**Hand-over after the visit: tracked firefighting robot with water cannon**

The customer builds fire appliances and supplies refinery and tank-farm brigades. He wants a radio-controlled robot that drags its own hoses to places too hot for people. He will build 60 a year in lots of ten, in his own workshop. Parts and work should stay near €32,000 each.

What he needs:
- **Water:** 40 L/s at 1.0 MPa, from two 65 mm hoses with Storz 65 couplings. His pumps can surge above that pressure. It must also throw low-expansion foam, at least 6:1.
- **Aim:** level to 75° up and 40° to each side with the vehicle standing still. It must not tip on level ground at full jet.
- **Driving:** 4 kW of drive power, at least 1.2 m/s, and 2,400 N of pull at the rear with the water off. It must clear an 80 mm hose ramp.
- **Front winch:** 13 kN on the first layer of rope, for recovery and for clearing debris.
- **Size:** it passes 1 m doors, so 950 mm wide at most. Length without hoses 1,800 mm, height with the cannon parked 1,450 mm.
- **Mass:** 600 kg at most, for the tail lift.
- **Power:** 2 h of mixed duty, mostly standing and spraying. The stations' chargers are for 51.2 V batteries.
- **Surroundings:** IP65, radiant heat, soot, and parking outdoors in frost after use.
- **Safety:** a stop button on the machine. If that is pressed or the radio link is lost, all driving stops and the jet's push must drop without anyone near it.
- **Service:** one person opens the machine with no more than 120 N and reaches battery and electronics from above.

The brigades want to see ahead by camera and to have gas readings. Processes and suppliers are open.

**Design reasoning**

## What the jet asks of the vehicle

At 1.0 MPa water leaves at √(2 × 10⁶/1000) = 44.7 m/s, so 40 L/s push back with about 1,800 N. That load sets the layout.

The tilt axis is 1,105 mm up, so the level jet passes well over the 820 mm camera hood. The pieces add up to about 545 kg without ballast; for tipping I plan for 500 kg (4,905 N), which is the harder case. The outer wheel edges are 376 mm from the middle. The worst aim is 45° sideways and 5° down: the robot tips at 4,905 × 0.376/(0.778 + 0.033) = 2,270 N. Aimed straight sideways, 1,800 N would tip it. The cannon therefore pans ±45°, and the tracks turn it further.

| Choice | Taken | Rejected |
|---|---|---|
| Hull | Mild steel | Aluminium: a 400 kg robot would tip at 1,820 N, and it costs more |
| Drive end | Front | Rear: moving 46 kg of drives back 1.3 m cuts rearward stability from about 2,410 to 1,870 N |
| Cannon's seat | On the hinged lid, near its hinge | On a fixed rear deck: it would cover most of the electronics tray |
| Wheels | Legs sliding in upright towers | Torsion-bar arms: twelve more sealed openings in the hull |

Hoses dragging with 1 kN at the inlets would cut rearward stability to 2,410 − 1,000 × 0.638/1.105 = 1,830 N, less than the 2,070 N of a surge. Two steel bars of 20 kg each are therefore welded to the belly, on average 1 m ahead of the last wheels. They add 392 × 1/1.105 = 355 N, which makes 2,190 N. With 60 kg the robot would be too heavy for the tail lift.

## Tracks and legs

Pulling 2,400 N takes 1,200 × 0.0725 = 87 N m per track, and rolling drag of about 0.05 × 5,790 = 290 N, at the full 590 kg, adds 10 N m. Turning on the spot at a friction of 0.6 takes 0.6 × 5,790 × 1.025/4/0.65 × 0.0725 = 99 N m. A 2 kW motor's 94 N m would fall short of both, so each side has a 2.5 kW, 3,000 rpm motor and a 16:1 right-angle reducer. They give 117 N m rated, 235 N m peak and 187 rpm, which is 1.4 m/s. The reducer is rated for 250 N m. At peak the outer 6207 bearing carries 3,240 × 83.5/35 = 7.7 kN, against a static rating of 15.3 kN.

Twelve legs slide in acetal liners. Middle legs rise 24 mm and end legs 19 mm. Half the robot on one tyre loads the nearer 6304 bearing with 2,900 × 50/31 = 4.7 kN; its static rating is 7.8 kN.

Driving forward at peak, both belt runs pull on the idler: 2 × 3,240 = 6.5 kN. An M16 screw sets the idler's slide. Six M10 bolts hold its guide, and the four that pass through the slide clamp it.

## Water through two turning joints

The inlets feed a stainless box-section header above the deck. At 1.0 MPa its plain walls see about 80 MPa (75 in bending, 5 direct). The stress at its inlet and outlet openings isn't shown: it must be worked out, and the header pressure-tested, before release. A relief valve opens at 1.05 MPa and passes 30 L/s at 1.15 MPa, where the recoil is 2,070 N. A drain plug guards against frost.

Riser and elbow are S-bent, so the jet's line crosses both axes and the recoil turns neither. Pan and tilt share one swivel design, which saves patterns and spares. A 4 N m gearmotor drives a 66:1 worm: 4 × 66 × 0.4 = 105 N m at 9°/s. Tilting needs an estimated 55 N m with the foam barrel on, plus seal friction; that is to be tested. The 4° worm holds without a brake, and a handwheel works it without power.

Recoil loads the upper pan bearing with 1,800 × 309/44 = 12.7 kN; a 61818 has a static rating of about 22 kN.

The nozzle's ring gap is 4.0 mm on a mean diameter of 80, or 1,010 mm². The inlet strainers have 3 mm slots, so what passes them passes the gap. An actuator moves the sleeve 30 mm from jet to fog in 0.6 s.

## A lid that carries the cannon

The lid is hinged at the tail and held by four M10 bolts. A level jet tries to lift its front with 1,800 × 0.665/1.208 = 990 N. The bolt lugs land on steel bosses, so the 8 mm foam gasket is squeezed to 5.6 mm and no further. Two 1,600 N gas struts inside carry most of the weight; two of 200 N outside help. If one fails, lid and cannon can fall on whoever works below, so an M10 screw in each lid lug locks the open lid: run in, it enters a hole in the hull lug. A nut welded to the lid lug carries the screw's thread, and a nylon patch keeps it from turning by itself. The open lid turns about its hinge with some 200 N m. With all struts dead, the two screws, 24 mm from the hinge's axis, carry 200/(2 × 0.024) = 4.2 kN each in shear and break at about 24 kN.

## Winch, foam and heat

The bought winch sits on the sloping nose. Four M10 bolts hold its base. The rope can pull up to 134 mm off their middle, so the worst bolt takes 13/4 + 13 × 134 × 232/(4 × 237²) = 5.0 kN in shear. Clearing debris, the robot alone would slide at about 0.6 × 5,790 = 3.5 kN, so two 12 mm eyes on the tow bar anchor its stern; the eye bolts beside them are too weak for that. The bar reaches over both hull sides. With all 13 kN on one eye it sees about 13,000 × 27.5/3,600 = 100 MPa. The foam barrel rides on the left fender and slips over the nozzle. Its four windows total 7,150 mm² and should draw 290 L/s of air at 2 kPa. Eighteen misting nozzles on a rail along three sides of the deck spray the robot against the heat.

## Pieces, materials and processes at 60 a year

| Pieces | Material | Process and what it asks |
|---|---|---|
| Hull, lid, fenders, boxes | S235, mostly 3 to 5 mm | Laser, brake, weld; flat blanks, plain bends |
| Towers, beams | S235 box section | Saw, drill; liner seats milled after welding |
| Ballast | S235 flat bar, 120 × 50 mm | Saw, weld to the belly |
| Legs, axles | C45 | Mill; turn from hexagon bar |
| Liners, ramp shoes | Acetal | Mill |
| Drive shafts, worms | 42CrMo4 | Turn, harden, ground bearing seats |
| Worm wheels | Phosphor bronze | Turn, mill, broach |
| Header, inlets, spindles | Stainless 304 | Saw or turn; flange face cut after welding |
| Swivel housings, riser, elbow | A356 | Sand cast with draft, then machined |
| Monitor base, barrel, sleeve | 6061-T6 | Turn; paint the base, anodise the others black |
| Tyres | Natural rubber | Moulded onto their wheels |

Bought: tracks, motors, reducers, bearings, seals, struts, winch, couplings, valves, battery, switchgear, camera, lamps, gas sensor, radio and console.

## Power, cables and the stop chain

A 51.2 V, 100 Ah battery feeds a 150 A fuse, an isolator and the main contactor. A converter supplies 24 V to the controls. One harness loops across the lid's hinge; braided cables run from a junction box to the cannon's motors. The stop button opens the contactor, and the drive brakes close without current. It also drops a relay that runs the nozzle to fog on its own fuse. After half a second without radio the controller stops tracks, winch and cannon and opens the jet to fog too.

## Building and servicing it

1. Weld hull and lid, with ballast and tow eyes, mill the seats, paint, and screw on the towers.
2. Fit legs, idlers and drives, then lay the endless tracks over the wheels with the sprockets off and the idlers forward.
3. Fit battery and electronics from above.
4. Hang the lid open on a hoist and pin the struts at full length, where they don't push.
5. Bolt on the boxes and the bench-tested monitor.

Four bolts open the lid to 40° for service. Before anyone reaches under it, both lock screws are run in with a 5 mm key until they are flush with their nuts.

## Check against the brief

| Target | Verdict |
|---|---|
| 40 L/s at 1.0 MPa; foam 6:1 | To be tested; foam works out at 8:1 |
| Surges | Missed as yet: the relief valve passes 30 L/s, not the full flow, and how high his pumps surge isn't known |
| Aim | Met: −5° to +85°, ±45° |
| No tipping, level ground | Met by calculation with the ballast and the hoses tied low: 5,297 × 0.376/0.811 = 2,460 N sideways and 2,410 + 355 − 1,000 × 0.34/1.105 = 2,460 N rearward against 1,800 N, or 2,070 N in a surge; to be tested, as the sprung legs let it lean |
| 4 kW, 1.2 m/s | Met: 2 × 2.5 kW, 1.4 m/s |
| Pull 2,400 N | Met by calculation, if the ground grips: 2 × 117/0.0725 = 3,230 less about 290 N rolling drag, or 2,940 N |
| 80 mm ramp | Met: 100 mm with the end legs on their pads |
| Winch 13 kN | Missed as yet: it pulls 13 kN on the first layer and about 7.9 kN on a full drum, but rope and hook are too little above that. For debris the tow eyes must anchor the stern |
| Size | Met: 1,620 × 840 × 1,285 mm |
| 600 kg | Not shown yet: 585 kg of pieces, ballast included, and about 5 kg of cables make 590 kg. That leaves 10 kg for a stronger winch, whose extra weight must be found first; to be weighed |
| 51.2 V, 2 h | Voltage met; 5.1 kWh allow 2.5 kW on average, to be tested |
| IP65, heat, frost | To be tested |
| Two Storz 65 inlets | Met |
| Camera and gas readings | Met: pan-tilt camera in the hood, gas sensor on the deck |
| Stop and radio loss | Provided; to be tested |
| Opening force 120 N; access | About 50 N up and 90 N down estimated, to be tested; access from above missed for battery and rear electronics: the raised lid reaches 1,270 × cos 40° = 973 mm ahead of its hinge, and the battery ends at 967 mm |
| €32,000 | Not costed; mild steel, one swivel design used twice and bought drives serve it |

Weak spots that stay open:
- On a slope of about 10° the full jet can't be used, so the controller reads lean and water pressure and opens it to fog first; its switching limits must be worked out and tested.
- Hoses dragging with 1 kN at the inlets cut rearward stability to 2,190 N, only 6% above a surge. While spraying they must be tied to the low tow bar; whether that is enough depends on his pumps' real surge.
- The end springs reach about 910 MPa at their pads and would tire if driven there constantly. Their fatigue life must be worked out; if it falls short, they need a lower stress or shot peening.
- The idler has no spring, so belt tension needs checking, at intervals that the driving tests must set.
- The winch hook is rated at 15 kN and a 5 mm wire rope breaks at about 16 kN, both little above the pull.

Next steps; all hold up the release:
1. A 13 kN winch with 7 mm wire rope, which breaks at about 16 × (7/5)² = 31 kN, and a hook to match. The model below doesn't have them. To be worked out with the maker: a drum and gear that suit the thicker rope, their room on the nose, and their weight.
2. Ask the customer how high his pumps surge, and size the relief valve for it. Ask too whether reaching battery and rear electronics under the locked lid will do; if not, the lid must open wider.
3. Price parts and work against the €32,000, and ask which of the processes above his workshop can do.

design.py (build123d, millimetres) builds the pieces and their assembly, and ends with product, the parts list, where each made piece names the folder of its shop programs. Its other words: bodies: what moves as one, the first standing still; joins: how the copies of a body hold; joints: a tree, each at 0 in the pose drawn; stops: copies that meet at the end of a range; loops: pins that close a linkage; couples: gears, screws, belts and cables; rolls: how it runs on the floor; springs: their two ends; cables: drawn only; order: each copy with the way it comes from, and how far; show: about six seconds of the product at work; along: threaded on before the wire is fixed; yearly: how many are made in a year; spec: the ratings, loads, sizes and flows of such a product; drives: what moves each axis; tools: tool points with their payload. Part 1 of 5:

FILE: design.py
"""Tracked firefighting robot: skid-steered carrier, hinged lid, worm-driven water monitor, nose winch."""
from math import asin, atan2, cos, degrees, dist, pi, radians, sin, sqrt, tan

from build123d import *


# ---------------------------------------------------------------- running gear
SIDES = (-1, 1)  # right, left
WHEEL_PITCH = 205
STATION_X = [(2.5 - i) * WHEEL_PITCH for i in range(6)]
WHEEL_D, RIM_D = 138, 126
CARCASS, TREAD, TREAD_BLOCKS, TREAD_GROOVE = 7, 5, 3, 6
CORD_R = (WHEEL_D + CARCASS) / 2  # the belt bends about its steel cords, so both pitches are taken there
AXLE_Z = WHEEL_D / 2 + CARCASS + TREAD
TRACK_Y, TRACK_W = 325, 120
DRIVE_X, IDLER_X, END_Z = 748, -650, 246
LUGS, LUG_W, LUG_H, LUG_BASE, LUG_TIP = 67, 30, 18, 32, 12  # pitch 50.5 against the sprocket's 50.6; three lugs share the drive's peak at 1.2 MPa
TWIN_IN, TWIN_OUT, DISH_Z = 17.5, 51.5, 28  # a wheel's faces and its web, from the track's middle
SQUEEZED = 0.7  # foam sits at 0.7 of its thickness
BUMP, DROOP, BUMP_PAD_T, END_PAD_T, PAD_GIVE = 24, 8, 10, 15, 3
LEG_ROOM = BUMP + BUMP_PAD_T - PAD_GIVE
END_BUMP = LEG_ROOM - END_PAD_T + PAD_GIVE  # both end wheels up free 25 of belt, and the lugs need 45 to climb the sprocket
TOWER_X, TOWER_Y, TOWER_WALL, TOWER_Z0, TOWER_Z1, CAP_T = 60, 50, 5, 176, 278, 6
LINER_SEAT_X, LINER_SEAT_Y, LINER_R = 52, 42, 10.5  # milled after welding; the raw section is 51.6 x 41.5 inside at the most
EAR_W, EAR_T, EAR_BOLT_X, EAR_BOLT_Z = 20, 10, 41, (14, 74)  # a finished tower is screwed to the beam by its two ears
NUT_BAR_W, NUT_BAR_T = 16, 8  # two tapped bars lie inside each beam
CAP_PAD_L, CAP_PAD_W = 46, 38
SKID_Z, SKID_W, SKID_T, SKID_PAST, SKID_NOSE, SKID_DIP = TOWER_Z1 + 2 * CAP_T, 30, 5, 38, 34, 20  # the top run's lugs slide on it
LEG_W, LEG_T, EYE_D, EYE_W = 40, 32, 66, 46
WHEEL_BEARING = (20, 52, 15, 2)
EYE_BORE, EYE_SEAT = WHEEL_BEARING[1], EYE_W / 2 - WHEEL_BEARING[2]
LEG_TOP = TOWER_Z1 - LEG_ROOM - AXLE_Z
LINER_L, LINER_PLAY, SLIDE_PLAY = 80, 0.3, 0.3
SPRING_BORE, SPRING_DEPTH, SPRING_D, SPRING_WIRE, SPRING_COILS, SPRING_FREE = 26, 118, 24.5, 4.2, 19, 168
# 44 N/mm: 800 N as fitted hold the belt at 600 N, and 1500 N at the pads pass the 1240 N that the rated pull lifts the last wheel with
END_SPRING_D, END_SPRING_WIRE, END_SPRING_COILS, END_SPRING_FREE = 25, 5, 18, 167
SPRING_L = SPRING_DEPTH + LEG_ROOM
STOP_Z, STOP_SLOT_W, STOP_SLOT_DEEP, STOP_BOSS_L = 230, 8.2, 4.5, 6  # the stop screw lies midway between two rows of the guide's screws
BEAM_X0, BEAM_X1, BEAM_H, BEAM_W, BEAM_WALL = -358, 563, 100, 40, 3  # centred on its five towers, so that one beam serves both sides
TENSION_NUT_T = 15
SLIDE_FRONT, SLIDE_STEP, SLIDE_H, SLIDE_T, SLIDE_THIN, TENSION = 215, 73, 88, 25, 12, 10  # from the idler's axis
GUIDE_W, GUIDE_LOW, GUIDE_HIGH = 112, -84, 54
GUIDE_HEEL, GUIDE_RELIEF = -54, 1  # above its heel the guide stands off the hull, so that its screws squeeze the slide
GUIDE_BOLTS = [(u, -32 * k) for u in (-44, 44) for k in range(3)]
TENSION_COVER_L, TENSION_COVER_Z, TENSION_COVER_SCREWS = 92, (162, 284), (15, 45)
SPROCKET_T, POCKETS, SHAFT_HEX = 25, 9, 27
DRUM_PCD, HOUSING_PCD, HOUSING_PILOT = 66, 108, 90
DRIVE_RATIO, MOTOR_Y, MOTOR_FACE, MOTOR_BOLT = 16, 165, 95, 46
RAMP = degrees(atan2(END_Z - AXLE_Z, DRIVE_X - STATION_X[0]))
SHOE_T, CHEEK_T = 105, 5
SHOE_BOLTS = [(u, v) for u in (-20, 20) for v in (0, 30)]

# ---------------------------------------------------------------- hull
HULL_Y, HULL_T, PLATE_T = 260, 5, 4
INNER_Y = HULL_Y - HULL_T
EDGE_BREAK = 0.4  # on the cut edges that a hand meets; small pieces are tumbled instead
BELLY_Z, SHEER_Z, STERN_X, BOW_X = 122, 346, -700, 835
STERN_KNEE, BELLY_X0, BELLY_X1, BOW_KNEE = 200, -580, 640, 205
FENDER_Y, FENDER_Z, FENDER_X0, FLAP = 377, 348, -672, 34
RIM_Z, RIM_W, HATCH_X0, HATCH_X1 = 434, 25, -660, 590
SLOPE, BUMPER_X, BUMPER_Z = 27, 862, 248
GLACIS_X = HATCH_X1 + PLATE_T * sin(radians(SLOPE))
BUMPER_HOLES = (-225, -75, 75, 225)
BULKHEAD_X, CABLE_WAY_Y, CABLE_WAY_Z, CABLE_WAY_D = (-250, 300), 212, 290, 60
TOW_Y, TOW_HALF, TOW_LEG, TOW_T, TOW_OUT, TOW_Z, EYE_T, EYE_Y = 200, 258, 50, 6, 30, 340, 231, 238
TOW_EYE_Y, TOW_EYE_T, TOW_EYE_D, TOW_EYE_IN = 230, 12, 18, 34  # they anchor the stern against the winch
HINGE_X, HINGE_Z, HINGE_Y, HINGE_T, HINGE_GAP, LID_OPEN = -682, 440, 190, 10, 1, 40
LID_LOCK = (-686, 416)  # here a screw in each lid lug enters the hull lug and locks the open lid
LATCH_X, LATCH_Y, BOSS_D, BOSS_L, LATCH_T = (526, 160), 273, 26, 50, 8
STRUT_FOOT, STRUT_HEAD, STRUT_Y, STRUT_TUBE, STRUT_GUIDE = (165, 372), (-440, 466), 276, 400, 45
LIFT_Y, LIFT_FOOT_Z, LIFT_LUG, LIFT_HOLE, LIFT_TUBE = 162, 231, 46, 12.5, 240  # two more struts stand steeply in the stern and carry the lid's weight
BILGE_UP, LIMBER = 25, 20  # the bilge plug's way up the stern's slope, and the corners that the bulkheads leave open
WASHER_T = 2
WELD_NUTS = {10: (17, 8, 12.5, 1.15), 12: (19, 10, 14.8, 1.4)}  # DIN 929: across flats, height, the hole that the collar centres in, the collar's height
WELD_HOLES = {d: sizes[2] for d, sizes in WELD_NUTS.items()}
BATTERY_X, BATTERY_L, BATTERY_W, BATTERY_H, PAD_T = 25, 520, 300, 220, 5
STRAP_X, STRAP_Y, STRAP_RAIL_X, STRAP_RAIL_W, STRAP_RAIL_H = (-125, 175), 178, (-155, 205), 30, 15
STRAP_T, STRAP_W, STRAP_PAD_T = 5, 40, 8
FLOOR_Z = BELLY_Z + HULL_T
BALLAST_X, BALLAST_L, BALLAST_W, BALLAST_H = (412, 563), 425, 120, 50  # 40 kg, on average 1 m ahead of the last wheels
TRAY_X0, TRAY_X1, TRAY_Y, TRAY_Z, TRAY_T = -574, -268, 225, 160, 5
# x, y, length, width, height of each unit on the tray
CONTROLLERS = [(-490, s * 150, 130, 110, 55) for s in SIDES]
CONVERTER, CONTACTOR, FUSE, REVERSER = (-490, 0, 130, 130, 70), (-330, -170, 60, 70, 70), (-330, -80, 50, 90, 35), (-330, 145, 70, 100, 60)
BRANCHES = (-330, 30, 50, 120, 35)
TRAY_UNITS = [*CONTROLLERS, CONVERTER, CONTACTOR, FUSE, REVERSER, BRANCHES]
ISOLATOR_Y, ISOLATOR_Z = -90, 250

# ---------------------------------------------------------------- winch and foam barrel; t runs down the glacis, h stands on it
CRADLE_T0, CRADLE_T1, CRADLE_Y, CRADLE_T, CRADLE_BASE, CRADLE_LIP = 51, 200, 260, 6, 10, 40
CHEEK_Y, CHEEK_H, WINCH_CHEEK_T = -187, 106, 15
CRADLE_BOLTS = [(t, s * 232) for t in (67, 169) for s in SIDES]
DRUM_T, DRUM_H, DRUM_Y, DRUM_L = 118, 68, -80, 136
WINCH_BOLTS = [(DRUM_T + a * 38, DRUM_Y + b * 79) for a in SIDES for b in SIDES]
FAIRLEAD_H, FAIRLEAD_BOLT, ROPE_D, ROPE_ASIDE = 50, 78, 5, -35
HOOK_OUT, HOOK_EYE, HOOK_DROOP = 42, 13, 45
WINCH_GLANDS = [(24, 150), (24, 200)]
PORT_T, PORT_Y, PORT_L, PORT_W = 27, -140, 150, 32
FOAM_Y, FOAM_Z, FOAM_D, FOAM_X0, FOAM_X1, FOAM_WALL = 357, 446, 140, 200, 640, 3
FOAM_FEET, FOOT_W, FOOT_T, FOOT_PLAY, FOOT_Z, FOOT_SCREW_Z = (288, 390), 60, 20, 1, FENDER_Z + 3, 368
FOAM_SHELF_X, FOAM_SHELF_Y = (225, 490), 435

# ---------------------------------------------------------------- lid
SHEET_T, GASKET_T, GASKET_W, SEAL_T = 3, 8, 16, 3
RUBBER_T, RUBBER_GAP = 2, 1.6  # flat gaskets, free and screwed down
LID_Z = RIM_Z + SQUEEZED * GASKET_T  # the lugs land on the bosses, so the bolts can't crush the gasket
LID_X0, LID_X1, DECK_Z, BEVEL = HATCH_X0, 588, 590, 24
RIB_X, RIB_H = (-375, 120), 50
HOOD_X0, HOOD_X1, HOOD_Y, HOOD_Z, HOOD_BEVEL, DIVIDER_Y = 375, 521, 252, 820, 43, 118
CAMERA_X, SHELF_Z, CAMERA_WELL, CAMERA_EYE, CAMERA_PCD = 455, 640, 124, 95, 80
SHELF_EAR_L, SHELF_EAR_H, SHELF_EAR_OUT = 30, 40, 10
LAMP_X, LAMP_Y, LAMP_Z, LAMP_W = 482, 185, 720, 92
LAMP_STUD_X, LAMP_STUD_Z, LAMP_STUD_L, LAMP_STUD_IN = 465, 707, 50, 10
STRIP_W, STRIP_Y, STRIP_SCREW_Y = 18, 200, 105
GUARD_D, GUARD_X, GUARD_Y, GUARD_R, GUARD_Z = 8, 548, 115, 14, (640, 772)
RAIL_D, RAIL_WALL, RAIL_OUT, RAIL_Z, RAIL_R, RAIL_END, RAIL_FEED = 18, 4, 8, 626, 54, -640, -250
RAIL_X, RAIL_Y = LID_X1 + RAIL_OUT, HULL_Y + RAIL_OUT
GUSSET_X, GUSSET_T = [505 - 275 * i for i in range(5)], 6
SPRAY_X, SPRAY_UP_Y, SPRAY_OUT_Y, SPRAY_DIP = [345 - 275 * i for i in range(3)], 105, 170, 35
BOX_Y, BOX_RAIL_X0, BOX_RAIL_X1, BOX_RAIL_Z, BOX_RAIL_H = 290, -650, -480, 530, 60
BOX_BOLTS = [(x, BOX_RAIL_Z + dz) for x in (-630, -500) for dz in (-15, 15)]
HARNESS_X, HARNESS_D, HARNESS_SEAL = -565, 40, (50, 2)  # the recess takes an O-ring 45 x 2.5
TOOL_X0, TOOL_X1, TOOL_Y, TOOL_Z0, TOOL_Z1 = -662, -385, 404, 442, 606
CONTROL_X0, CONTROL_X1, CONTROL_Y, CONTROL_Z0, CONTROL_Z1, CONTROL_T = -680, -392, 394, 452, 757, 4
COVER_X, COVER_Z, COVER_W, COVER_H, COVER_T = -527, 603, 246, 282, 4
COVER_SCREWS = [(70 * k, s * (COVER_H / 2 - 10)) for s in SIDES for k in (-1, 0, 1)] + [(s * (COVER_W / 2 - 10), 80 * k) for s in SIDES for k in (-1.5, -0.5, 0.5, 1.5)]
BOX_FOOT_L, BOX_FOOT_W, BOX_FOOT_T, SINK_FRAME = 45, 30, 8, 7
SINK_X, SINK_Z, SINK_W, SINK_H, SINK_BASE, FIN_H, FIN_T, FINS = -509, 609, 128, 180, 5, 7, 3, 13
SINK_SCREWS = [(u * 3.5 * (SINK_W - FIN_T) / (FINS - 1), v * 70) for u in SIDES for v in SIDES]
BOARD_X, BOARD_Z, BOARD_W, BOARD_H, BOARD_T, STANDOFF = -536, 655, 170, 120, 1.6, 10
BOARD_HOLES = [(u * (BOARD_W / 2 - 6), v * (BOARD_H / 2 - 6)) for u in SIDES for v in SIDES] + [(10, v * 40) for v in SIDES]
# the board's plugs: those of the harness along its lower edge, those of the box along its upper edge
HARNESS_PLUGS = ("lamp right", "lamp left", "camera", "sensor", "drive right", "drive left", "winch", "contactor", "supply")
PLUGS = {"monitor": (-58, -50), **{name: (-36 + 13 * k, -50) for k, name in enumerate(HARNESS_PLUGS)}, "beacon": (-55, 50), "radio": (0, 50), "stop": (55, 50)}
CONTROL_MID_Y = (BOX_Y + CONTROL_Y) / 2
AERIAL_X, AERIAL_Y, STOP_BUTTON_Z, BEACON_Z, BEACON_OUT, BEACON_SCREWS = -537, 355, 690, 561, 48, (600, 680)
SENSOR_X, SENSOR_Y, SENSOR_D, SENSOR_SCREW = -445, -210, 92, 40
VENT_D, VENT_ANGLE, VENT_Z = 10, 150, (10, 28, 46, 64)  # air reaches the sensor from behind
DECK_GLAND, SOCKET = (-345, -200), (-330, 482)
CONSOLE_X, CONSOLE_Y = 25, 62

# ---------------------------------------------------------------- waterway
PAN_X, PEDESTAL_X0, PEDESTAL_X1, PEDESTAL_Z = -500, -656, -380, 690
SEAM_ROOM = 6  # the pedestal's fillet on the deck passes the sensor cover
PEDESTAL_Y = -SENSOR_Y - SENSOR_D / 2 - SEAM_ROOM
HEADER_W, HEADER_H, HEADER_WALL, HEADER_Y = 120, 80, 8, 144  # it lies above the shut deck; 80 MPa in its walls at 10 bar
INLET_Y, INLET_Z, INLET_X, INLET_D, INLET_BORE = 104, 638, -672, 84, 58
INLET_NOSE, INLET_THROAT, INLET_NOSE_L = 63, 55, 24
DRAIN_X, DRAIN_Z, SCUPPER_Y, SCUPPER_D = PEDESTAL_X0 - 8, INLET_Z - 22, 40, 16
G_THREAD, G_PITCH = 75.2, 2.309  # G2 1/2, ISO 228
STRAINER_RIM, STRAINER_T, STRAINER_L, STRAINER_TIP, STRAINER_SLOT, STRAINER_SLOTS = 64, 1, 150, 30, 3, 18  # what passes a slot passes the nozzle's ring gap
RELIEF_THREAD, RELIEF_BORE, RELIEF_SOCKET_D, RELIEF_SOCKET_L, RELIEF_STUD = 47.8, 40, 60, 24, 20  # G1 1/2, ISO 228, on the header's left end
FLANGE_D, FLANGE_PCD, FLANGE_T, NECK_D = 200, 160, 20, 100  # DN80 PN16, EN 1092-1
BASE_Z, BASE_H, LIP_T = PEDESTAL_Z + FLANGE_T, 72, 12
PORT_ANGLE, PORT_Z, WAIST_D = 35, 39, 116
GAUGE_ANGLE = 225  # the pressure sensor's port
SEAT_D, SPIGOT_D, RING_ROOT, RING_GROOVE, WATER_D = 88, 87.9, 82.4, 4.6, 72  # for O-rings 82 x 3.5
RUNNING_D = 87.7  # the spigot that turns keeps clear of its seat when the bearings give
LEAD_IN_D, LEAD_IN_L = 90.3, 2  # a ring stands 89.4 across, and enters its seat over a cone of 30 degrees
BUSH_SEAT, BUSH_L = 96, 17  # the stainless bush in which a turning ring runs
SWIVEL_D, SWIVEL_H, SWIVEL_TOP, SWIVEL_L, SWIVEL_PCD, CHAMBER_D = 170, 60, 70, 84, 152, 140
COVER_ANGLES, FOOT_ANGLES = (0, 45, 135, 180, 225, 315), (22.5, 157.5, 202.5, 247.5, 292.5, 337.5)  # clear of the worm
COLLAR_D, COLLAR_PCD = 140, 122
MODULE, TEETH, WORM_PD, BACKLASH, FACE_W = 2, 66, 28, 0.2, 16
WORM_Y, WORM_Z, WORM_BOSS, WORM_END, WORM_BORE, WORM_PCD = (MODULE * TEETH + WORM_PD) / 2, 32, 52, 70, 35, 44
LEAD = pi * MODULE  # 4.1 deg: the worm locks itself
PAN_Z, TILT_Z, TILT_Y, ELEVATION = BASE_Z + BASE_H, 1105, 48, 13
SWING, TILT_MIDDLE = 46, 40  # a swivel meets its stop so far each side of its middle
GAUGE_BOSS_D, GAUGE_BOSS_Z, GAUGE_BOSS_ANGLE = 28, 56, 125  # a plugged port on top of the elbow takes a test gauge
RISER_D, RISER_BORE, RISER_BENDS = 110, 80, (64, 70)
ELBOW_D, ELBOW_BORE, ELBOW_BENDS, ELBOW_RUN, ELBOW_END, SOCKET_D, SOCKET_L, SOCKET_DEEP = 98, 76, (60, 70), 196, 210, 108, 26, 28.5
LOCK_S, LOCK_ANGLES = 201, range(0, 360, 60)
BARREL_D, BARREL_BORE, BARREL_END, BARREL_FLAT, SPIDER_D, SPIDER_T, SPIDER_COLLAR = 92, 64, 455, 44, 68, 14, 3.5
BARREL_START = ELBOW_END - SOCKET_L + 1
SLEEVE_START, SLEEVE_D, SLEEVE_FLAT, MOUTH_D, NOZZLE_END, STROKE = 352, 114, 55, 140, 495, 30
ACTUATOR_SCREWS, ROD_X, ROD_FOOT, STEM_END = (220, 234), 64, 366, 450
JUNCTION_X, JUNCTION_Z, JUNCTION_Y, JUNCTION_L, JUNCTION_H, JUNCTION_DEEP = -435, 817, -110, 215, 125, 38
POST_X, POST_W, POST_SCREWS = -480, 80, [(-480, 785), (-480, 850)]

CUT = Mode.SUBTRACT
X, Y, Z = Vector(1, 0, 0), Vector(0, 1, 0), Vector(0, 0, 1)
PITCHES = {3: 0.5, 4: 0.7, 5: 0.8, 6: 1, 8: 1.25, 10: 1.5, 12: 1.75, 16: 2}


# ================================================================ sketches and features
def place(origin, z=Z, x=None):
    """A place whose z axis points along z."""
    z = Vector(z).normalized()
    return Location(Plane(origin, x_dir=x or (X if abs(z.X) < 0.9 else Y) - z * z.dot(X if abs(z.X) < 0.9 else Y), z_dir=z))


def polar(r, angle):
    return r * cos(radians(angle)), r * sin(radians(angle))


def circle_of(pcd, count, first=0):
    return [polar(pcd / 2, first + k * 360 / count) for k in range(count)]


def outline(points, plane=Plane.XY):
    """A polygon; a third number rounds that corner."""
    with BuildSketch(plane) as sketch:
        with BuildLine():
            Polyline(*[p[:2] for p in points], close=True)
        make_face()
        for p in points:
            if len(p) > 2:
                fillet(sketch.vertices().sort_by_distance((*p[:2], 0))[0], p[2])
    return sketch.sketch


def panel(x0, x1, y0, y1, r=0, plane=Plane.XY):
    return outline([(x, y, r) if r else (x, y) for x, y in ((x0, y0), (x1, y0), (x1, y1), (x0, y1))], plane)


def beside(path, t):
    """The polyline that runs t to the left of path."""
    ways = [Vector(b[0] - a[0], b[1] - a[1]).normalized() for a, b in zip(path, path[1:])]
    lefts = [Vector(-w.Y, w.X) for w in ways]
    moves = [lefts[0], *((a + b) / (1 + a.dot(b)) for a, b in zip(lefts, lefts[1:])), lefts[-1]]
    return [(p[0] + t * m.X, p[1] + t * m.Y) for p, m in zip(path, moves)]


def folded(path, t, plane, r=None):
    """The section of a bent sheet that lies to the left of path; r is the inside radius."""
    r, other = r or t, beside(path, t)
    turns = [(b[0] - a[0]) * (c[1] - b[1]) > (b[1] - a[1]) * (c[0] - b[0]) for a, b, c in zip(path, path[1:], path[2:])]
    near = [path[0], *((*p, r + t * left) for p, left in zip(path[1:], turns)), path[-1]]
    far = [other[0], *((*p, r + t * (not left)) for p, left in zip(other[1:], turns)), other[-1]]
    return outline(near + far[::-1], plane)


def break_edges(sheet, t, size, rims=(), feet=()):
    """Chamfers the square edges along the outline and the windows of a sheet t thick, and the rims of holes that stay open, but not the feet that it stands on. Size 0 leaves it as it is cut."""
    if size:
        faces, square = [(face, face.edges()) for face in sheet.faces()], list(rims)
        for edge in sheet.edges():
            normals = [face.normal_at(edge @ 0.5) for face, edges in faces if any(map(edge.is_same, edges))]
            if edge.length > 2 * t and not edge.is_closed and edge not in feet and abs(normals[0].dot(normals[-1])) < 0.1:
                square.append(edge)
        chamfer(square, size)


def corners(profile):
    """A turned profile of (diameter, z) or (diameter, z, chamfer) as plain (radius, z) points."""
    points, out = [Vector(p[0] / 2, p[1]) for p in profile], []
    for k, p in enumerate(profile):
        here = points[k]
        out += [here + (other - here).normalized() * p[2] for other in (points[k - 1], points[(k + 1) % len(points)])] if len(p) > 2 else [here]
    return [(p.X, p.Y) for p in out]


def turned(profile, mode=Mode.ADD):
    revolve(outline(corners(profile), Plane.XZ), Axis.Z, mode=mode)


def ring(bore, d, z0, z1):
    return [(bore, z0), (d, z0), (d, z1), (bore, z1)]


def groove(d, root, z, width):
    """The four corners of a groove, for a profile that is running toward +z."""
    return [(d, z), (root, z), (root, z + width), (d, z + width)]


def block(x0, x1, y0, y1, z0, z1, mode=Mode.ADD):
    with Locations(((x0 + x1) / 2, (y0 + y1) / 2, (z0 + z1) / 2)):
        Box(abs(x1 - x0), abs(y1 - y0), abs(z1 - z0), mode=mode)


def rods(d, starts, way, length, mode=Mode.ADD):
    with Locations(*[place(start, way) for start in starts]):
        Cylinder(d / 2, length, align=(Align.CENTER, Align.CENTER, Align.MIN), mode=mode)


def holes(d, starts, way, depth):
    rods(d, starts, way, depth, CUT)


def tapped(d, starts, way, depth):
    """Blind threads, drilled three pitches deeper."""
    holes(d, starts, way, depth)
    holes(round(d - PITCHES[d] + 0.01, 1), starts, way, depth + 3 * PITCHES[d])


def countersunk(d, starts, way):
    """Seats for ISO 10642 heads."""
    with Locations(*[place(start, way) for start in starts]):
        Cone(1.12 * d + 0.1, d / 2, 0.62 * d + 0.1, align=(Align.CENTER, Align.CENTER, Align.MIN), mode=CUT)


def hexagon(af, z0, z1, mode=Mode.ADD):
    extrude(outline([polar(af / sqrt(3), 60 * k) for k in range(6)], Plane.XY.offset(z0)), z1 - z0, dir=Z, mode=mode)


def slot(a, b, width, plane):
    with BuildSketch(plane) as sketch:
        with Locations(((a[0] + b[0]) / 2, (a[1] + b[1]) / 2)):
            SlotCenterToCenter(dist(a, b), width, rotation=degrees(atan2(b[1] - a[1], b[0] - a[0])))
    return sketch.sketch


def box_section(w, h, wall, plane=Plane.XY):
    with BuildSketch(plane) as sketch:
        RectangleRounded(w, h, 1.5 * wall)
        RectangleRounded(w - 2 * wall, h - 2 * wall, 0.5 * wall, mode=CUT)
    return sketch.sketch


def round_section(path, d, bore=0):
    with BuildSketch(Plane(path @ 0, z_dir=path % 0)) as sketch:
        Circle(d / 2)
        if bore:
            Circle(bore / 2, mode=CUT)
    return sketch.sketch


def bent_line(points, r):
    with BuildLine() as line:
        FilletPolyline(*points, radius=r)
    return line.wire()


def at_z(points, z):
    return [(a, b, z) for a, b in points]


def at_y(points, y):
    return [(a, y, b) for a, b in points]


def side_plane(y=0):
    return Plane.XZ.offset(-y)


def glacis_z(x, under=0):
    return RIM_Z - (x - GLACIS_X) * tan(radians(SLOPE)) - under / cos(radians(SLOPE))


def glacis_x(z, under=0):
    return GLACIS_X + (glacis_z(GLACIS_X, under) - z) / tan(radians(SLOPE))


GLACIS = Plane((GLACIS_X, 0, RIM_Z), x_dir=(cos(radians(SLOPE)), 0, -sin(radians(SLOPE))), z_dir=(sin(radians(SLOPE)), 0, cos(radians(SLOPE))))


def on_glacis(t, y, h=0):
    return GLACIS.from_local_coords((t, y, h))


# ================================================================ standard parts
def make_cap_screw(d, length):  # ISO 4762
    head, key = {3: (5.5, 2.5), 4: (7, 3), 5: (8.5, 4), 6: (10, 5), 8: (13, 6), 10: (16, 8)}[d]
    with BuildPart() as screw:
        turned([(0, -length), (d, -length, d / 10), (d, 0), (head, 0), (head, d, d / 10), (0, d)])
        hexagon(key, 0.45 * d, d, CUT)
    return screw.part


def make_button_screw(d, length):  # ISO 7380
    head, high, key = {4: (7.6, 2.2, 2.5), 5: (9.5, 2.75, 3), 6: (10.5, 3.3, 4), 8: (14, 4.4, 5)}[d]
    with BuildPart() as screw:
        turned([(0, -length), (d, -length, d / 10), (d, 0), (head, 0), (head, 0.15 * high), (0.85 * head, 0.55 * high), (0.5 * head, high), (0, high)])
        hexagon(key, 0.4 * high, high, CUT)
    return screw.part


def make_flat_screw(d, length):  # ISO 10642
    with BuildPart() as screw:
        turned([(0, -length), (d, -length, d / 10), (d, -0.62 * d), (2.24 * d, 0), (0, 0)])
        hexagon({6: 4, 8: 5, 10: 6}[d], -0.4 * d, 0, CUT)
    return screw.part


def make_hex_bolt(d, length):  # ISO 4017
    af, high = {8: (13, 5.3), 10: (16, 6.4), 16: (24, 10)}[d]
    with BuildPart() as bolt:
        turned([(0, -length), (d, -length, 0.6), (d, 0), (0, 0)])
        hexagon(af, 0, high)
    return bolt.part


def make_set_screw(d, length):  # ISO 4026
    with BuildPart() as screw:
        turned([(0, -length), (d, -length, 0.8), (d, 0), (0, 0)])
        hexagon(d / 2, -d / 2, 0, CUT)
    return screw.part


def make_nut(d, af, high, collar=0):  # ISO 4032; with a collar ISO 7040
    with BuildPart() as nut:
        hexagon(af, 0, high)
        if collar:
            turned([(0, high), (0.94 * af, high), (0.8 * af, high + collar), (0, high + collar)])
        holes(d, [(0, 0, 0)], Z, high + collar)
    return nut.part


def make_weld_nut(d):  # DIN 929; the plate's face is at z = 0
    af, high, hole, collar = WELD_NUTS[d]
    with BuildPart() as nut:
        hexagon(af, 0, high - collar)
        rods(hole - 0.1, [(0, 0, 0)], -Z, collar)
        holes(d, [(0, 0, -collar)], Z, high)
    return nut.part


def make_wing_screw():  # DIN 316 M6 x 16
    with BuildPart() as screw:
        turned([(0, -16), (6, -16, 0.6), (6, 0), (13, 0), (11, 8), (0, 8)])
        for s in SIDES:
            extrude(outline([(s * 3, 1), (s * 16.5, 7, 5), (s * 16.5, 17, 4), (s * 7, 17, 4), (s * 3, 7)], Plane.XZ), 1.6, both=True)
    return screw.part


def make_flange_nut():  # DIN 6926 M12
    with BuildPart() as nut:
        turned([(0, 0), (26, 0), (26, 1.8), (17, 3.5), (17, 16, 1), (0, 16)])
        hexagon(18, 1, 12)
        holes(12, [(0, 0, 0)], Z, 16)
    return nut.part


def make_ring(bore, d, width):
    with BuildPart() as part:
        turned(ring(bore, d, 0, width))
    return part.part


def raceway(d, width, deep, half):
    return groove(d, d - 2 * deep, width / 2 - half, 2 * half) if deep else []


def make_inner_ring(bore, d, width, race=0):
    land = bore + 0.32 * (d - bore)
    with BuildPart() as part:
        turned([(bore, 0), (land, 0), *raceway(land, width, race, 2.02), (land, width), (bore, width)])
    return part.part


def make_outer_ring(bore, d, width, race=0):
    """With the balls and both seals; race is how deep the balls run in the inner ring."""
    inside, land = bore + 0.32 * (d - bore) + 0.6, d - 0.32 * (d - bore)
    with BuildPart() as part:
        turned([(inside, 0.3), (land, 0.3), (land, 0), (d, 0), (d, width), (land, width), (land, width - 0.3), (inside, width - 0.3), *raceway(inside, width, race, 2)[::-1]])
    return part.part


def make_circlip(bore, d, t, gap):
    with BuildPart() as clip:
        turned(ring(bore, d, 0, t))
        block(-gap / 2, gap / 2, -d, 0, 0, t, CUT)
    return clip.part


def make_o_ring(bore, cord):
    with BuildPart() as seal:
        Torus((bore + cord) / 2, cord / 2)
    return seal.part


BONDED_BORE, BONDED_WEB, BONDED_D, BONDED_T, BONDED_LIP = 8.7, 10.6, 14, 1, 0.15  # bonded seal M8


def make_bonded_lip():
    """Free, it stands proud of its steel ring on both faces."""
    low = [(BONDED_BORE, 0.3), (BONDED_BORE + 0.5, -BONDED_LIP), (BONDED_BORE + 1, -BONDED_LIP), (BONDED_WEB, 0)]
    return make_turned(low + [(d, BONDED_T - z) for d, z in low[::-1]])


def make_key(width, high, length):  # DIN 6885 A, along z, its back on x = 0
    with BuildPart() as key:
        extrude(slot((0, width / 2), (0, length - width / 2), width, Plane.YZ), high, dir=X)
    return key.part


def make_shaft_seal():  # 35 x 52 x 7, type AS
    with BuildPart() as seal:
        turned([(35, 0.3), (38, 0), (52, 0, 0.6), (52, 7, 0.6), (47.5, 7), (47.5, 2), (39, 2), (40, 6.5), (38, 6.5), (35, 5), (37.5, 2), (35, 0.8)])
    return seal.part


def make_gland():  # M16 x 1.5
    with BuildPart() as gland:
        turned([(0, -8), (16, -8), (16, 0), (15.2, 5.5), (21, 5.5), (21, 20), (15.2, 25), (0, 25)])
        hexagon(19, 0, 3.5)
        holes(9, [(0, 0, -8)], Z, 33)
    return gland.part


def make_eye_bolt():  # DIN 580 M12
    with BuildPart() as bolt:
        turned([(0, -20.5), (12, -20.5, 1), (12, 0), (30, 0), (30, 6), (20, 11), (0, 11)])
        with Locations(place((0, 0, 26), Y)):
            Torus(21, 6)
        block(-30, 30, -30, 30, -5, 0, CUT)
        rods(12, [(0, 0, -6)], Z, 6)
    return bolt.part


def make_grease_nipple():  # DIN 71412 A M6
    with BuildPart() as nipple:
        turned([(0, -5.5), (6, -5.5), (6, 0), (4.5, 3), (4.5, 6), (6.5, 7.5), (4, 10), (0, 10)])
        hexagon(7, 0, 3)
    return nipple.part


def make_grease_vent():  # M8; low enough for the elbow to pass over it
    with BuildPart() as vent:
        turned([(0, -8), (8, -8, 0.8), (8, 0), (8, 10), (14, 10), (14, 18, 2), (0, 18)])
        hexagon(13, 0, 5)
    return vent.part


def make_grommet(bore, hole, wall):
    with BuildPart() as grommet:
        turned([(bore, -wall - 4), (hole - 1, -wall - 4), (hole + 1.6, -wall - 1.5), *groove(hole + 1.6, hole, -wall, wall)[:3], (hole + 5, 0), (hole + 5, 3, 1), (bore, 3)])
    return grommet.part


def make_standoff():  # M3, male and female
    with BuildPart() as post:
        hexagon(5.5, 0, STANDOFF)
        rods(3, [(0, 0, 0)], -Z, 4)
        holes(3, [(0, 0, STANDOFF)], -Z, 7)
    return post.part


# ================================================================ hull
BELLY_LINE = [(STERN_X, SHEER_Z - 2.3), (STERN_X, STERN_KNEE), (BELLY_X0, BELLY_Z), (BELLY_X1, BELLY_Z), (BOW_X, BOW_KNEE), (BOW_X, glacis_z(BOW_X, PLATE_T))]
SHOE_AT = ((STATION_X[0] + DRIVE_X) / 2, (AXLE_Z + END_Z) / 2)
TAIL_LINE = [(HATCH_X0, RIM_Z - PLATE_T), (STERN_X, SHEER_Z)]
STERN_SLOPE = Vector(STERN_X - BELLY_X0, 0, STERN_KNEE - BELLY_Z).normalized()
BILGE_AT, BILGE_OUT = Vector(BELLY_X0, 0, BELLY_Z) + BILGE_UP * STERN_SLOPE, STERN_SLOPE.cross(Y)


def shoe_point(u, v):
    along, across = polar(u, RAMP), polar(v, RAMP + 90)
    return SHOE_AT[0] + along[0] + across[0], SHOE_AT[1] + along[1] + across[1]


def tail_x(z):
    (x0, z0), (x1, z1) = TAIL_LINE
    return x0 + (x1 - x0) * (z - z0) / (z1 - z0)


def make_belly(edge=EDGE_BREAK):
    with BuildPart() as belly:
        extrude(folded(BELLY_LINE, HULL_T, Plane.XZ, 6), INNER_Y, both=True)
        holes(22.5, [(STERN_X, ISOLATOR_Y, ISOLATOR_Z)], X, HULL_T)
        holes(14, [BILGE_AT], -BILGE_OUT, HULL_T)
        break_edges(belly, HULL_T, edge)
    return belly.part


def make_hull_side(edge=EDGE_BREAK):
    with BuildPart() as side:
        extrude(outline([(STERN_X, SHEER_Z), *BELLY_LINE[1:], (glacis_x(SHEER_Z, PLATE_T), SHEER_Z)], Plane.XZ), HULL_T / 2, both=True)
        y = -HULL_T / 2
        holes(HOUSING_PILOT + 0.3, [(DRIVE_X, y, END_Z)], Y, HULL_T)
        holes(9, [(DRIVE_X + u, y, END_Z + v) for u, v in circle_of(HOUSING_PCD, 6)], Y, HULL_T)
        holes(WELD_HOLES[10], [(STATION_X[-1] + u, y, END_Z + v) for u, v in GUIDE_BOLTS] + at_y([shoe_point(*p) for p in SHOE_BOLTS], y), Y, HULL_T)
        break_edges(side, HULL_T, edge)
    return side.part


def make_bulkhead():
    with BuildPart() as wall:
        extrude(panel(-INNER_Y, INNER_Y, FLOOR_Z, SHEER_Z, plane=Plane.YZ), PLATE_T / 2, both=True)
        chamfer(wall.edges().filter_by(Axis.X).group_by(Axis.Z)[0], LIMBER)
        extrude(panel(-140, 140, FLOOR_Z + 50, SHEER_Z - 45, 30, Plane.YZ), PLATE_T, both=True, mode=CUT)
        holes(CABLE_WAY_D, [(-PLATE_T, s * CABLE_WAY_Y, CABLE_WAY_Z) for s in SIDES], X, 2 * PLATE_T)
    return wall.part


def make_coaming(edge=EDGE_BREAK):
    top = RIM_Z - PLATE_T
    with BuildPart() as coaming:
        extrude(outline([*TAIL_LINE, *((glacis_x(z, PLATE_T), z) for z in (SHEER_Z, top))], Plane.XZ), HULL_T / 2, both=True)
        holes(12, at_y([STRUT_FOOT], -HULL_T / 2), Y, HULL_T)
        break_edges(coaming, HULL_T, edge)
    return coaming.part


def make_tail():
    with BuildPart() as tail:
        extrude(outline(TAIL_LINE + beside(TAIL_LINE, HULL_T)[::-1], Plane.XZ), INNER_Y, both=True)
    return tail.part


FENDER_X1 = glacis_x(FENDER_Z) - PLATE_T * sin(radians(SLOPE))


def make_fender(edge=EDGE_BREAK):
    with BuildPart() as fender:
        extrude(folded([(FENDER_X1, FENDER_Z), (FENDER_X0, FENDER_Z), (FENDER_X0 - FLAP, FENDER_Z - FLAP * 0.6)], PLATE_T, Plane.XZ), (FENDER_Y - HULL_Y) / 2, both=True)
        break_edges(fender, PLATE_T, edge)
    return fender.part


PORT_SCREWS = [(PORT_T, PORT_Y + s * (PORT_L / 2 - 10)) for s in SIDES]


def port_slot(plane):
    return slot((0, -45), (0, 45), 16, plane)


def make_glacis(edge=EDGE_BREAK):
    wing = dist((GLACIS_X, RIM_Z), (glacis_x(FENDER_Z), FENDER_Z))
    with BuildPart() as glacis:
        extrude(folded([(BUMPER_X, BUMPER_Z), (BUMPER_X, glacis_z(BUMPER_X)), (GLACIS_X, RIM_Z)], PLATE_T, Plane.XZ), FENDER_Y, both=True)
        for s in SIDES:
            extrude(panel(-1, wing, s * HULL_Y, s * (FENDER_Y + 1), plane=GLACIS), PLATE_T + 1, both=True, mode=CUT)
        inward = -GLACIS.z_dir
        holes(WELD_HOLES[10], [on_glacis(*p) for p in CRADLE_BOLTS], inward, PLATE_T)
        holes(WELD_HOLES[12], [on_glacis(EYE_T, s * EYE_Y) for s in SIDES], inward, PLATE_T)
        holes(16.5, [on_glacis(*p) for p in WINCH_GLANDS], inward, PLATE_T)
        holes(4, [on_glacis(*p) for p in PORT_SCREWS], inward, PLATE_T)
        extrude(port_slot(GLACIS.shift_origin(on_glacis(PORT_T, PORT_Y))), PLATE_T, dir=inward, mode=CUT)
        holes(12, [(BUMPER_X, y, BUMPER_Z + 18) for y in BUMPER_HOLES], -X, PLATE_T)
        break_edges(glacis, PLATE_T, edge, [hole.edge() for hole in glacis.faces().sort_by(Axis.X)[-1].inner_wires()])
    return glacis.part


def port_plate(t):
    extrude(panel(-PORT_W / 2, PORT_W / 2, -PORT_L / 2, PORT_L / 2, 8), t, dir=Z)
    holes(4.5, [(0, s * (PORT_L / 2 - 10), 0) for s in SIDES], Z, t)


def make_port_cover():
    with BuildPart() as cover:
        port_plate(2)
    return cover.part


def make_port_gasket():
    with BuildPart() as gasket:
        port_plate(SEAL_T)
        extrude(port_slot(Plane.XY), SEAL_T, dir=Z, mode=CUT)
    return gasket.part


def hatch_frame(x1, width, t):
    extrude(panel(HATCH_X0, x1, -HULL_Y, HULL_Y), t, dir=Z)
    extrude(panel(HATCH_X0 + width, x1 - width, width - HULL_Y, HULL_Y - width, 10), t, dir=Z, mode=CUT)


def make_hatch_rim(edge=EDGE_BREAK):
    with BuildPart() as rim:
        hatch_frame(HATCH_X1, RIM_W, PLATE_T)
        break_edges(rim, PLATE_T, edge)
    return rim.part


def make_hatch_gasket():
    with BuildPart() as gasket:
        hatch_frame(LID_X1, GASKET_W, GASKET_T)
    return gasket.part


BEAM_L = BEAM_X1 - BEAM_X0
BEAM_BOLT_X = [x + s * EAR_BOLT_X - BEAM_X0 for x in STATION_X[:-1] for s in SIDES]
BEAM_HOLES = [(x, BEAM_W / 2, z - BEAM_H / 2) for x in BEAM_BOLT_X for z in EAR_BOLT_Z]


def make_side_beam():
    with BuildPart() as beam:
        extrude(box_section(BEAM_W, BEAM_H, BEAM_WALL, Plane.YZ), BEAM_L, dir=X)
        holes(9, BEAM_HOLES, -Y, BEAM_WALL)
    return beam.part


def make_nut_bar():
    with BuildPart() as bar:
        block(0, BEAM_L, -NUT_BAR_W / 2, NUT_BAR_W / 2, 0, NUT_BAR_T)
        holes(8, [(x, 0, 0) for x in BEAM_BOLT_X], Z, NUT_BAR_T)
    return bar.part


def make_tension_nut():
    with BuildPart() as plate:
        extrude(panel(-BEAM_W / 2, BEAM_W / 2, 0, BEAM_H), TENSION_NUT_T, dir=Z)
        holes(16, [(0, END_Z - TOWER_Z0, 0)], Z, TENSION_NUT_T)
        for s in SIDES:
            tapped(5, [(s * BEAM_W / 2, v, TENSION_NUT_T / 2) for v in TENSION_COVER_SCREWS], -s * X, 12)
    return plate.part


def make_tension_cover():
    with BuildPart() as cover:
        extrude(panel(-TENSION_COVER_L, 0, *TENSION_COVER_Z, 4, Plane.XZ), SHEET_T / 2, both=True)
        holes(5.5, [(-TENSION_NUT_T / 2, -SHEET_T / 2, TOWER_Z0 + v) for v in TENSION_COVER_SCREWS], Y, SHEET_T)
    return cover.part


TOW_HOLES = [(TOW_OUT, s * TOW_Y, 0) for s in SIDES]


def make_tow_bar():
    with BuildPart() as bar:
        extrude(outline([(0, 0), (TOW_LEG, 0), (TOW_LEG, TOW_T), (TOW_T, TOW_T), (TOW_T, TOW_LEG), (0, TOW_LEG)], Plane.XZ), TOW_HALF, both=True)
        chamfer(bar.faces().filter_by(Plane.XZ).edges(), EDGE_BREAK)
        holes(13, TOW_HOLES, Z, TOW_T)
    return bar.part


def make_tow_eye():
    """In the tow bar's frame: x points astern, z down."""
    with BuildPart() as eye:
        extrude(outline([(TOW_T, TOW_T), (TOW_LEG, TOW_T), (TOW_LEG + 6, 12), (TOW_LEG + 6, 56, 20), (16, 56, 8), (TOW_T, 46)], Plane.XZ), TOW_EYE_T / 2, both=True)
        holes(TOW_EYE_D, [(TOW_EYE_IN, -TOW_EYE_T / 2, TOW_EYE_IN)], Y, TOW_EYE_T)
    return eye.part


def make_hull_lug():
    with BuildPart() as lug:
        low, high = 372, 424
        extrude(outline([(tail_x(high), high), (HINGE_X + 15, HINGE_Z + 15, 12), (HINGE_X - 17, HINGE_Z + 15, 14), (HINGE_X - 17, low + 12), (tail_x(low), low)], Plane.XZ), HINGE_T / 2, both=True)
        holes(11, at_y([LID_LOCK], -HINGE_T / 2), Y, HINGE_T)
        holes(12.2, [(HINGE_X, -HINGE_T / 2, HINGE_Z)], Y, HINGE_T)
    return lug.part


def about_hinge(point, angle):
    r, start = dist(point, (HINGE_X, HINGE_Z)), degrees(atan2(point[1] - HINGE_Z, point[0] - HINGE_X))
    return HINGE_X + polar(r, start + angle)[0], HINGE_Z + polar(r, start + angle)[1]


def make_lid_lug():
    """Its heel reaches the tail plate as the struts run out, so it takes none of their push."""
    heel = [about_hinge((tail_x(z), z), -LID_OPEN) for z in (392, 404)]
    with BuildPart() as lug:
        extrude(outline([(LID_X0, HINGE_Z + 6), (LID_X0, HINGE_Z + 60), (HINGE_X - 14, HINGE_Z + 22, 20), (heel[0][0] - 8, heel[0][1] + 12), *heel, (HINGE_X + 8, HINGE_Z - 14, 8)], Plane.XZ), HINGE_T / 2, both=True)
        holes(10.2, at_y([about_hinge(LID_LOCK, -LID_OPEN)], -HINGE_T / 2), Y, HINGE_T)
        holes(12.2, [(HINGE_X, -HINGE_T / 2, HINGE_Z)], Y, HINGE_T)
    return lug.part


HINGE_GRIP = 2 * HINGE_T + HINGE_GAP + 0.5
HINGE_PIN = [(0, -4), (18, -4, 0.5), (18, 0), (12, 0), *groove(12, 9, HINGE_GRIP, 1.15), (12, HINGE_GRIP + 4.5, 0.8), (0, HINGE_GRIP + 4.5)]
LATCH_BOSS = [(10, 0), (BOSS_D, 0, 0.5), (BOSS_D, BOSS_L, 0.5), (10, BOSS_L)]
STRUT_SHOULDER = STRUT_Y - HULL_Y - 5.25
STRUT_PIN = [(0, -3), (11.9, -3, 0.5), (11.9, 0), (16, 0), (16, STRUT_SHOULDER, 0.5), (8, STRUT_SHOULDER), *groove(8, 6, STRUT_SHOULDER + 10.5, 0.75), (8, STRUT_SHOULDER + 13.5, 0.5), (0, STRUT_SHOULDER + 13.5)]


def make_turned(profile):
    with BuildPart() as part:
        turned(profile)
    return part.part


def make_hinge_pin():
    return make_turned(HINGE_PIN)


def make_latch_boss():
    return make_turned(LATCH_BOSS)


def make_strut_pin():
    return make_turned(STRUT_PIN)


def make_strut_pad():  # it spreads the strut's push over the lid's wall
    with BuildPart() as pad:
        extrude(panel(-40, 40, -18, 30, 6), CAP_T, dir=Z)
        holes(20, [(0, 0, 0)], Z, CAP_T)
    return pad.part


def make_latch_lug():
    reach = LATCH_Y - HULL_Y
    with BuildPart() as lug:
        extrude(outline([(-15, -reach), (15, -reach), (15, reach, 10), (-15, reach, 10)]), LATCH_T, dir=Z)
        holes(11, [(0, 0, 0)], Z, LATCH_T)
    return lug.part


LIFT_FOOT, LIFT_HEAD = (STERN_X + HULL_T + LIFT_LUG / 2, LIFT_FOOT_Z), (RIB_X[0] - LIFT_LUG / 2, DECK_Z - SHEET_T - LIFT_LUG / 2)
STRUT_L, LIFT_L = dist(STRUT_FOOT, STRUT_HEAD), dist(LIFT_FOOT, LIFT_HEAD)
# all four struts reach their full length, and its end damping, with the lid open
STRUT_OUT, LIFT_OUT = (round(dist(foot, about_hinge(head, LID_OPEN))) for foot, head in ((STRUT_FOOT, STRUT_HEAD), (LIFT_FOOT, LIFT_HEAD)))


def make_lift_lug():
    half = LIFT_LUG / 2
    with BuildPart() as lug:
        extrude(outline([(-half, -half), (half, -half, 18), (half, half), (-half, half)], Plane.XZ), HULL_T / 2, both=True)
        holes(LIFT_HOLE, [(0, -HULL_T / 2, 0)], Y, HULL_T)
    return lug.part


def strut_eye(x, way, pin):
    rods(2 * pin, [(x, 0, -5)], Z, 10)
    block(x, x + way * 3 * pin, -0.8 * pin, 0.8 * pin, -5, 5)
    holes(pin + 0.1, [(x, 0, -5)], Z, 10)


def make_strut_tube(d, rod, pin, length):
    """The rod's guide stands out as a sleeve."""
    neck = 3 * pin
    with BuildPart() as tube:
        rods(d, [(neck, 0, 0)], X, length)
        fillet(tube.edges().filter_by(GeomType.CIRCLE), 3)
        rods(d + 2, [(neck + length - STRUT_GUIDE, 0, 0)], X, STRUT_GUIDE - 4)
        holes(rod + 0.2, [(neck + 6, 0, 0)], X, length)
        strut_eye(0, 1, pin)
    return tube.part


def make_strut_rod(d, pin, tube, shut, out):
    neck = 3 * pin
    with BuildPart() as rod:
        rods(d, [(shut - neck, 0, 0)], -X, out - 2 * neck - tube + STRUT_GUIDE)
        strut_eye(shut, -1, pin)
    return rod.part


# ---------------------------------------------------------------- inside the hull
BATTERY_TOP = FLOOR_Z + PAD_T + BATTERY_H
BATTERY_POSTS = [(BATTERY_X - BATTERY_L / 2 + 35, s * 80) for s in SIDES]

def make_battery():
    with BuildPart() as battery:
        extrude(panel(BATTERY_X - BATTERY_L / 2, BATTERY_X + BATTERY_L / 2, -BATTERY_W / 2, BATTERY_W / 2, 10, Plane.XY.offset(FLOOR_Z + PAD_T)), BATTERY_H, dir=Z)
        fillet(battery.faces().sort_by(Axis.Z)[-1].edges(), 5)
        rods(24, at_z(BATTERY_POSTS, BATTERY_TOP), Z, 22)
    return battery.part


def make_battery_pad():
    with BuildPart() as pad:
        extrude(panel(-BATTERY_L / 2 + 10, BATTERY_L / 2 - 10, -BATTERY_W / 2 + 10, BATTERY_W / 2 - 10, 10), PAD_T, dir=Z)
    return pad.part


def make_strap_rail():
    with BuildPart() as rail:
        block(*STRAP_RAIL_X, -STRAP_RAIL_W / 2, STRAP_RAIL_W / 2, 0, STRAP_RAIL_H)
        holes(8, [(x, 0, 0) for x in STRAP_X], Z, STRAP_RAIL_H)
    return rail.part


def make_ballast():
    with BuildPart() as bar:
        block(-BALLAST_W / 2, BALLAST_W / 2, -BALLAST_L / 2, BALLAST_L / 2, 0, BALLAST_H)
    return bar.part


def make_battery_strap():
    foot, wall, top = FLOOR_Z + STRAP_RAIL_H, BATTERY_W / 2 + 1, BATTERY_TOP + SQUEEZED * STRAP_PAD_T
    with BuildPart() as strap:
        extrude(folded([(-STRAP_Y - 15, foot), (-wall, foot), (-wall, top), (wall, top), (wall, foot), (STRAP_Y + 15, foot)], STRAP_T, Plane.YZ), STRAP_W / 2, both=True)
        holes(9, [(0, s * STRAP_Y, foot) for s in SIDES], Z, STRAP_T)
    return strap.part


def make_strap_pad():
    with BuildPart() as pad:
        extrude(panel(-STRAP_W / 2, STRAP_W / 2, 10 - BATTERY_W / 2, BATTERY_W / 2 - 10, 3), STRAP_PAD_T, dir=Z)
    return pad.part


def unit_feet(unit):
    x, y, length, width, _ = unit
    return [(x + s * (length / 2 + 8), y + s * (width / 2 - 12)) for s in SIDES]


def unit_post(unit, k, count):
    x, y, _, width, high = unit
    return x, y + (k - (count - 1) / 2) * (width - 20) / max(count - 1, 1), TRAY_Z + high


TRAY_SCREWS = [p for unit in TRAY_UNITS for p in unit_feet(unit)]


def make_tray():
    with BuildPart() as tray:
        extrude(folded([(TRAY_Y, FLOOR_Z), (TRAY_Y, TRAY_Z), (-TRAY_Y, TRAY_Z), (-TRAY_Y, FLOOR_Z)], TRAY_T, Plane.YZ.offset(TRAY_X0)), TRAY_X1 - TRAY_X0, dir=X)
        holes(5, at_z(TRAY_SCREWS, TRAY_Z), -Z, TRAY_T)
    return tray.part


def make_tray_unit(unit, posts):
    """A cased unit on a base plate, with a row of terminal studs."""
    here = (0, 0, *unit[2:])
    _, _, length, width, high = here
    with BuildPart() as case:
        block(-length / 2 - 16, length / 2 + 16, -width / 2, width / 2, 0, 4)
        extrude(panel(-length / 2, length / 2, -width / 2, width / 2, 6), high, dir=Z)
        rods(10, [(*unit_post(here, k, posts)[:2], high) for k in range(posts)], Z, 10)
        holes(5.5, at_z(unit_feet(here), 0), Z, 4)
    return case.part


def make_isolator():
    with BuildPart() as switch:
        turned([(0, -55), (22, -55), (22, 0), (48, 0), (48, 10, 3), (20, 10), (20, 20), (0, 20)])
        block(-28, 28, -6, 6, 12, 32)
    return switch.part


# ================================================================ running gear; z is the axle and points outboard, y is up
def track_runs():
    """The belt, clockwise from the top of the drive wheel: each wheel, the angles it is wrapped between, and the straight after it."""
    wheels = [(DRIVE_X, END_Z), (STATION_X[0], AXLE_Z), (STATION_X[-1], AXLE_Z), (IDLER_X, END_Z)]
    runs, start = [], 90
    for a, b in zip(wheels, wheels[1:] + wheels[:1]):
        end = start - (start - degrees(atan2(b[1] - a[1], b[0] - a[0])) - 90) % 360
        runs.append((a, start, end, dist(a, b)))
        start = end
    return runs


TRACK_L = 2 * pi * CORD_R + sum(run[3] for run in track_runs())


def track_place(s):
    """The place on the belt's inner face that lies s along its cords, with y pointing out of the loop."""
    for centre, start, end, straight in track_runs():
        arc = radians(start - end) * CORD_R
        if s <= arc + straight:
            angle = start - degrees(min(s, arc) / CORD_R)
            return Pos(*centre) * Rot(0, 0, angle - 90) * Pos(max(s - arc, 0), WHEEL_D / 2)
        s -= arc + straight


def track_loop(r):
    with BuildSketch() as loop:
        add(outline([run[0] for run in track_runs()][::-1]))
        offset(amount=r)
    return loop.sketch


def make_track():
    bar = outline([(-7.5, CARCASS - 2), (7.5, CARCASS - 2), (5, CARCASS + TREAD), (-5, CARCASS + TREAD)])
    lug = outline([(-LUG_TIP / 2, -LUG_H), (LUG_TIP / 2, -LUG_H), (LUG_BASE / 2, 1), (-LUG_BASE / 2, 1)])
    row = (TRACK_W + TREAD_GROOVE) / TREAD_BLOCKS
    round_belt = lambda shape, count, z, width: [Solid.extrude(Pos(0, 0, z) * track_place(k * TRACK_L / count) * shape.face(), width * Z) for k in range(count)]
    tread = [pad for k in range(TREAD_BLOCKS) for pad in round_belt(bar, 2 * LUGS, k * row - TRACK_W / 2, row - TREAD_GROOVE)]
    lugs = round_belt(lug, LUGS, -LUG_W / 2, LUG_W)
    carcass = track_loop(WHEEL_D / 2 + CARCASS) - track_loop(WHEEL_D / 2)
    with BuildPart() as track:
        extrude(Pos(0, 0, -TRACK_W / 2) * carcass, TRACK_W, dir=Z)
        add(tread + lugs, clean=False)
    return track.part


def liner_section(play=0):
    x, y = (LINER_SEAT_X - play) / 2, (LINER_SEAT_Y - play) / 2
    return panel(-x, x, -y, y, LINER_R)


def make_tower():
    with BuildPart() as tower:
        extrude(box_section(TOWER_X, TOWER_Y, TOWER_WALL), TOWER_Z1 - TOWER_Z0, dir=Z)
        extrude(liner_section(), LINER_L, dir=Z, mode=CUT)
        holes(12, [(-TOWER_X / 2, 0, STOP_Z - TOWER_Z0)], X, TOWER_WALL)
    return tower.part


EAR_HOLES = [(EAR_BOLT_X, -EAR_T / 2, z) for z in EAR_BOLT_Z]


def make_tower_ear():
    """Its seam lies in the flare of the tower's corner, clear of the screws' heads."""
    with BuildPart() as ear:
        block(TOWER_X / 2, TOWER_X / 2 + EAR_W, -EAR_T / 2, EAR_T / 2, 0, BEAM_H)
        holes(9, EAR_HOLES, Y, EAR_T)
    return ear.part


STOP_SPIGOT = 3.5  # it ends short of the liner's seat
STOP_BOSS = [(8, -STOP_SPIGOT), (11.9, -STOP_SPIGOT, 0.5), (11.9, 0), (18, 0), (18, STOP_BOSS_L, 0.5), (8, STOP_BOSS_L)]


def make_stop_boss():
    return make_turned(STOP_BOSS)


def make_tower_cap():
    with BuildPart() as cap:
        extrude(panel(-TOWER_X / 2 - 3, TOWER_X / 2 + 3, -TOWER_Y / 2, TOWER_Y / 2, 5), CAP_T, dir=Z)
    return cap.part


def make_cap_pad():
    with BuildPart() as pad:
        extrude(panel(-CAP_PAD_L / 2, CAP_PAD_L / 2, -CAP_PAD_W / 2, CAP_PAD_W / 2, 8), CAP_T, dir=Z)
        holes(6, [(0, 0, 0)], Z, CAP_T)
    return pad.part


SKID_SCREWS = [(x, 0, SKID_T) for x in STATION_X[:-1]]


def make_skid_rail(edge=EDGE_BREAK):
    """Both ends dip, so that the lugs meet no edge either way."""
    end, (run, drop) = STATION_X[0] + SKID_PAST, polar(SKID_NOSE, -SKID_DIP)
    with BuildPart() as rail:
        extrude(folded([(-end - run, drop), (-end, 0), (end, 0), (end + run, drop)], SKID_T, Plane.XZ), SKID_W / 2, both=True)
        holes(6.6, SKID_SCREWS, -Z, SKID_T)
        countersunk(6, SKID_SCREWS, -Z)
        break_edges(rail, SKID_T, edge)
    return rail.part


LINER_X, LINER_Y = LINER_SEAT_X - LINER_PLAY, LINER_SEAT_Y - LINER_PLAY


def make_liner():
    with BuildPart() as liner:
        extrude(liner_section(LINER_PLAY), LINER_L, dir=Z)
        Box(LEG_W + SLIDE_PLAY, LEG_T + SLIDE_PLAY, 2 * LINER_L, mode=CUT)
        holes(8.5, [(-LINER_X / 2, 0, STOP_Z - TOWER_Z0)], X, LINER_X / 2)
    return liner.part
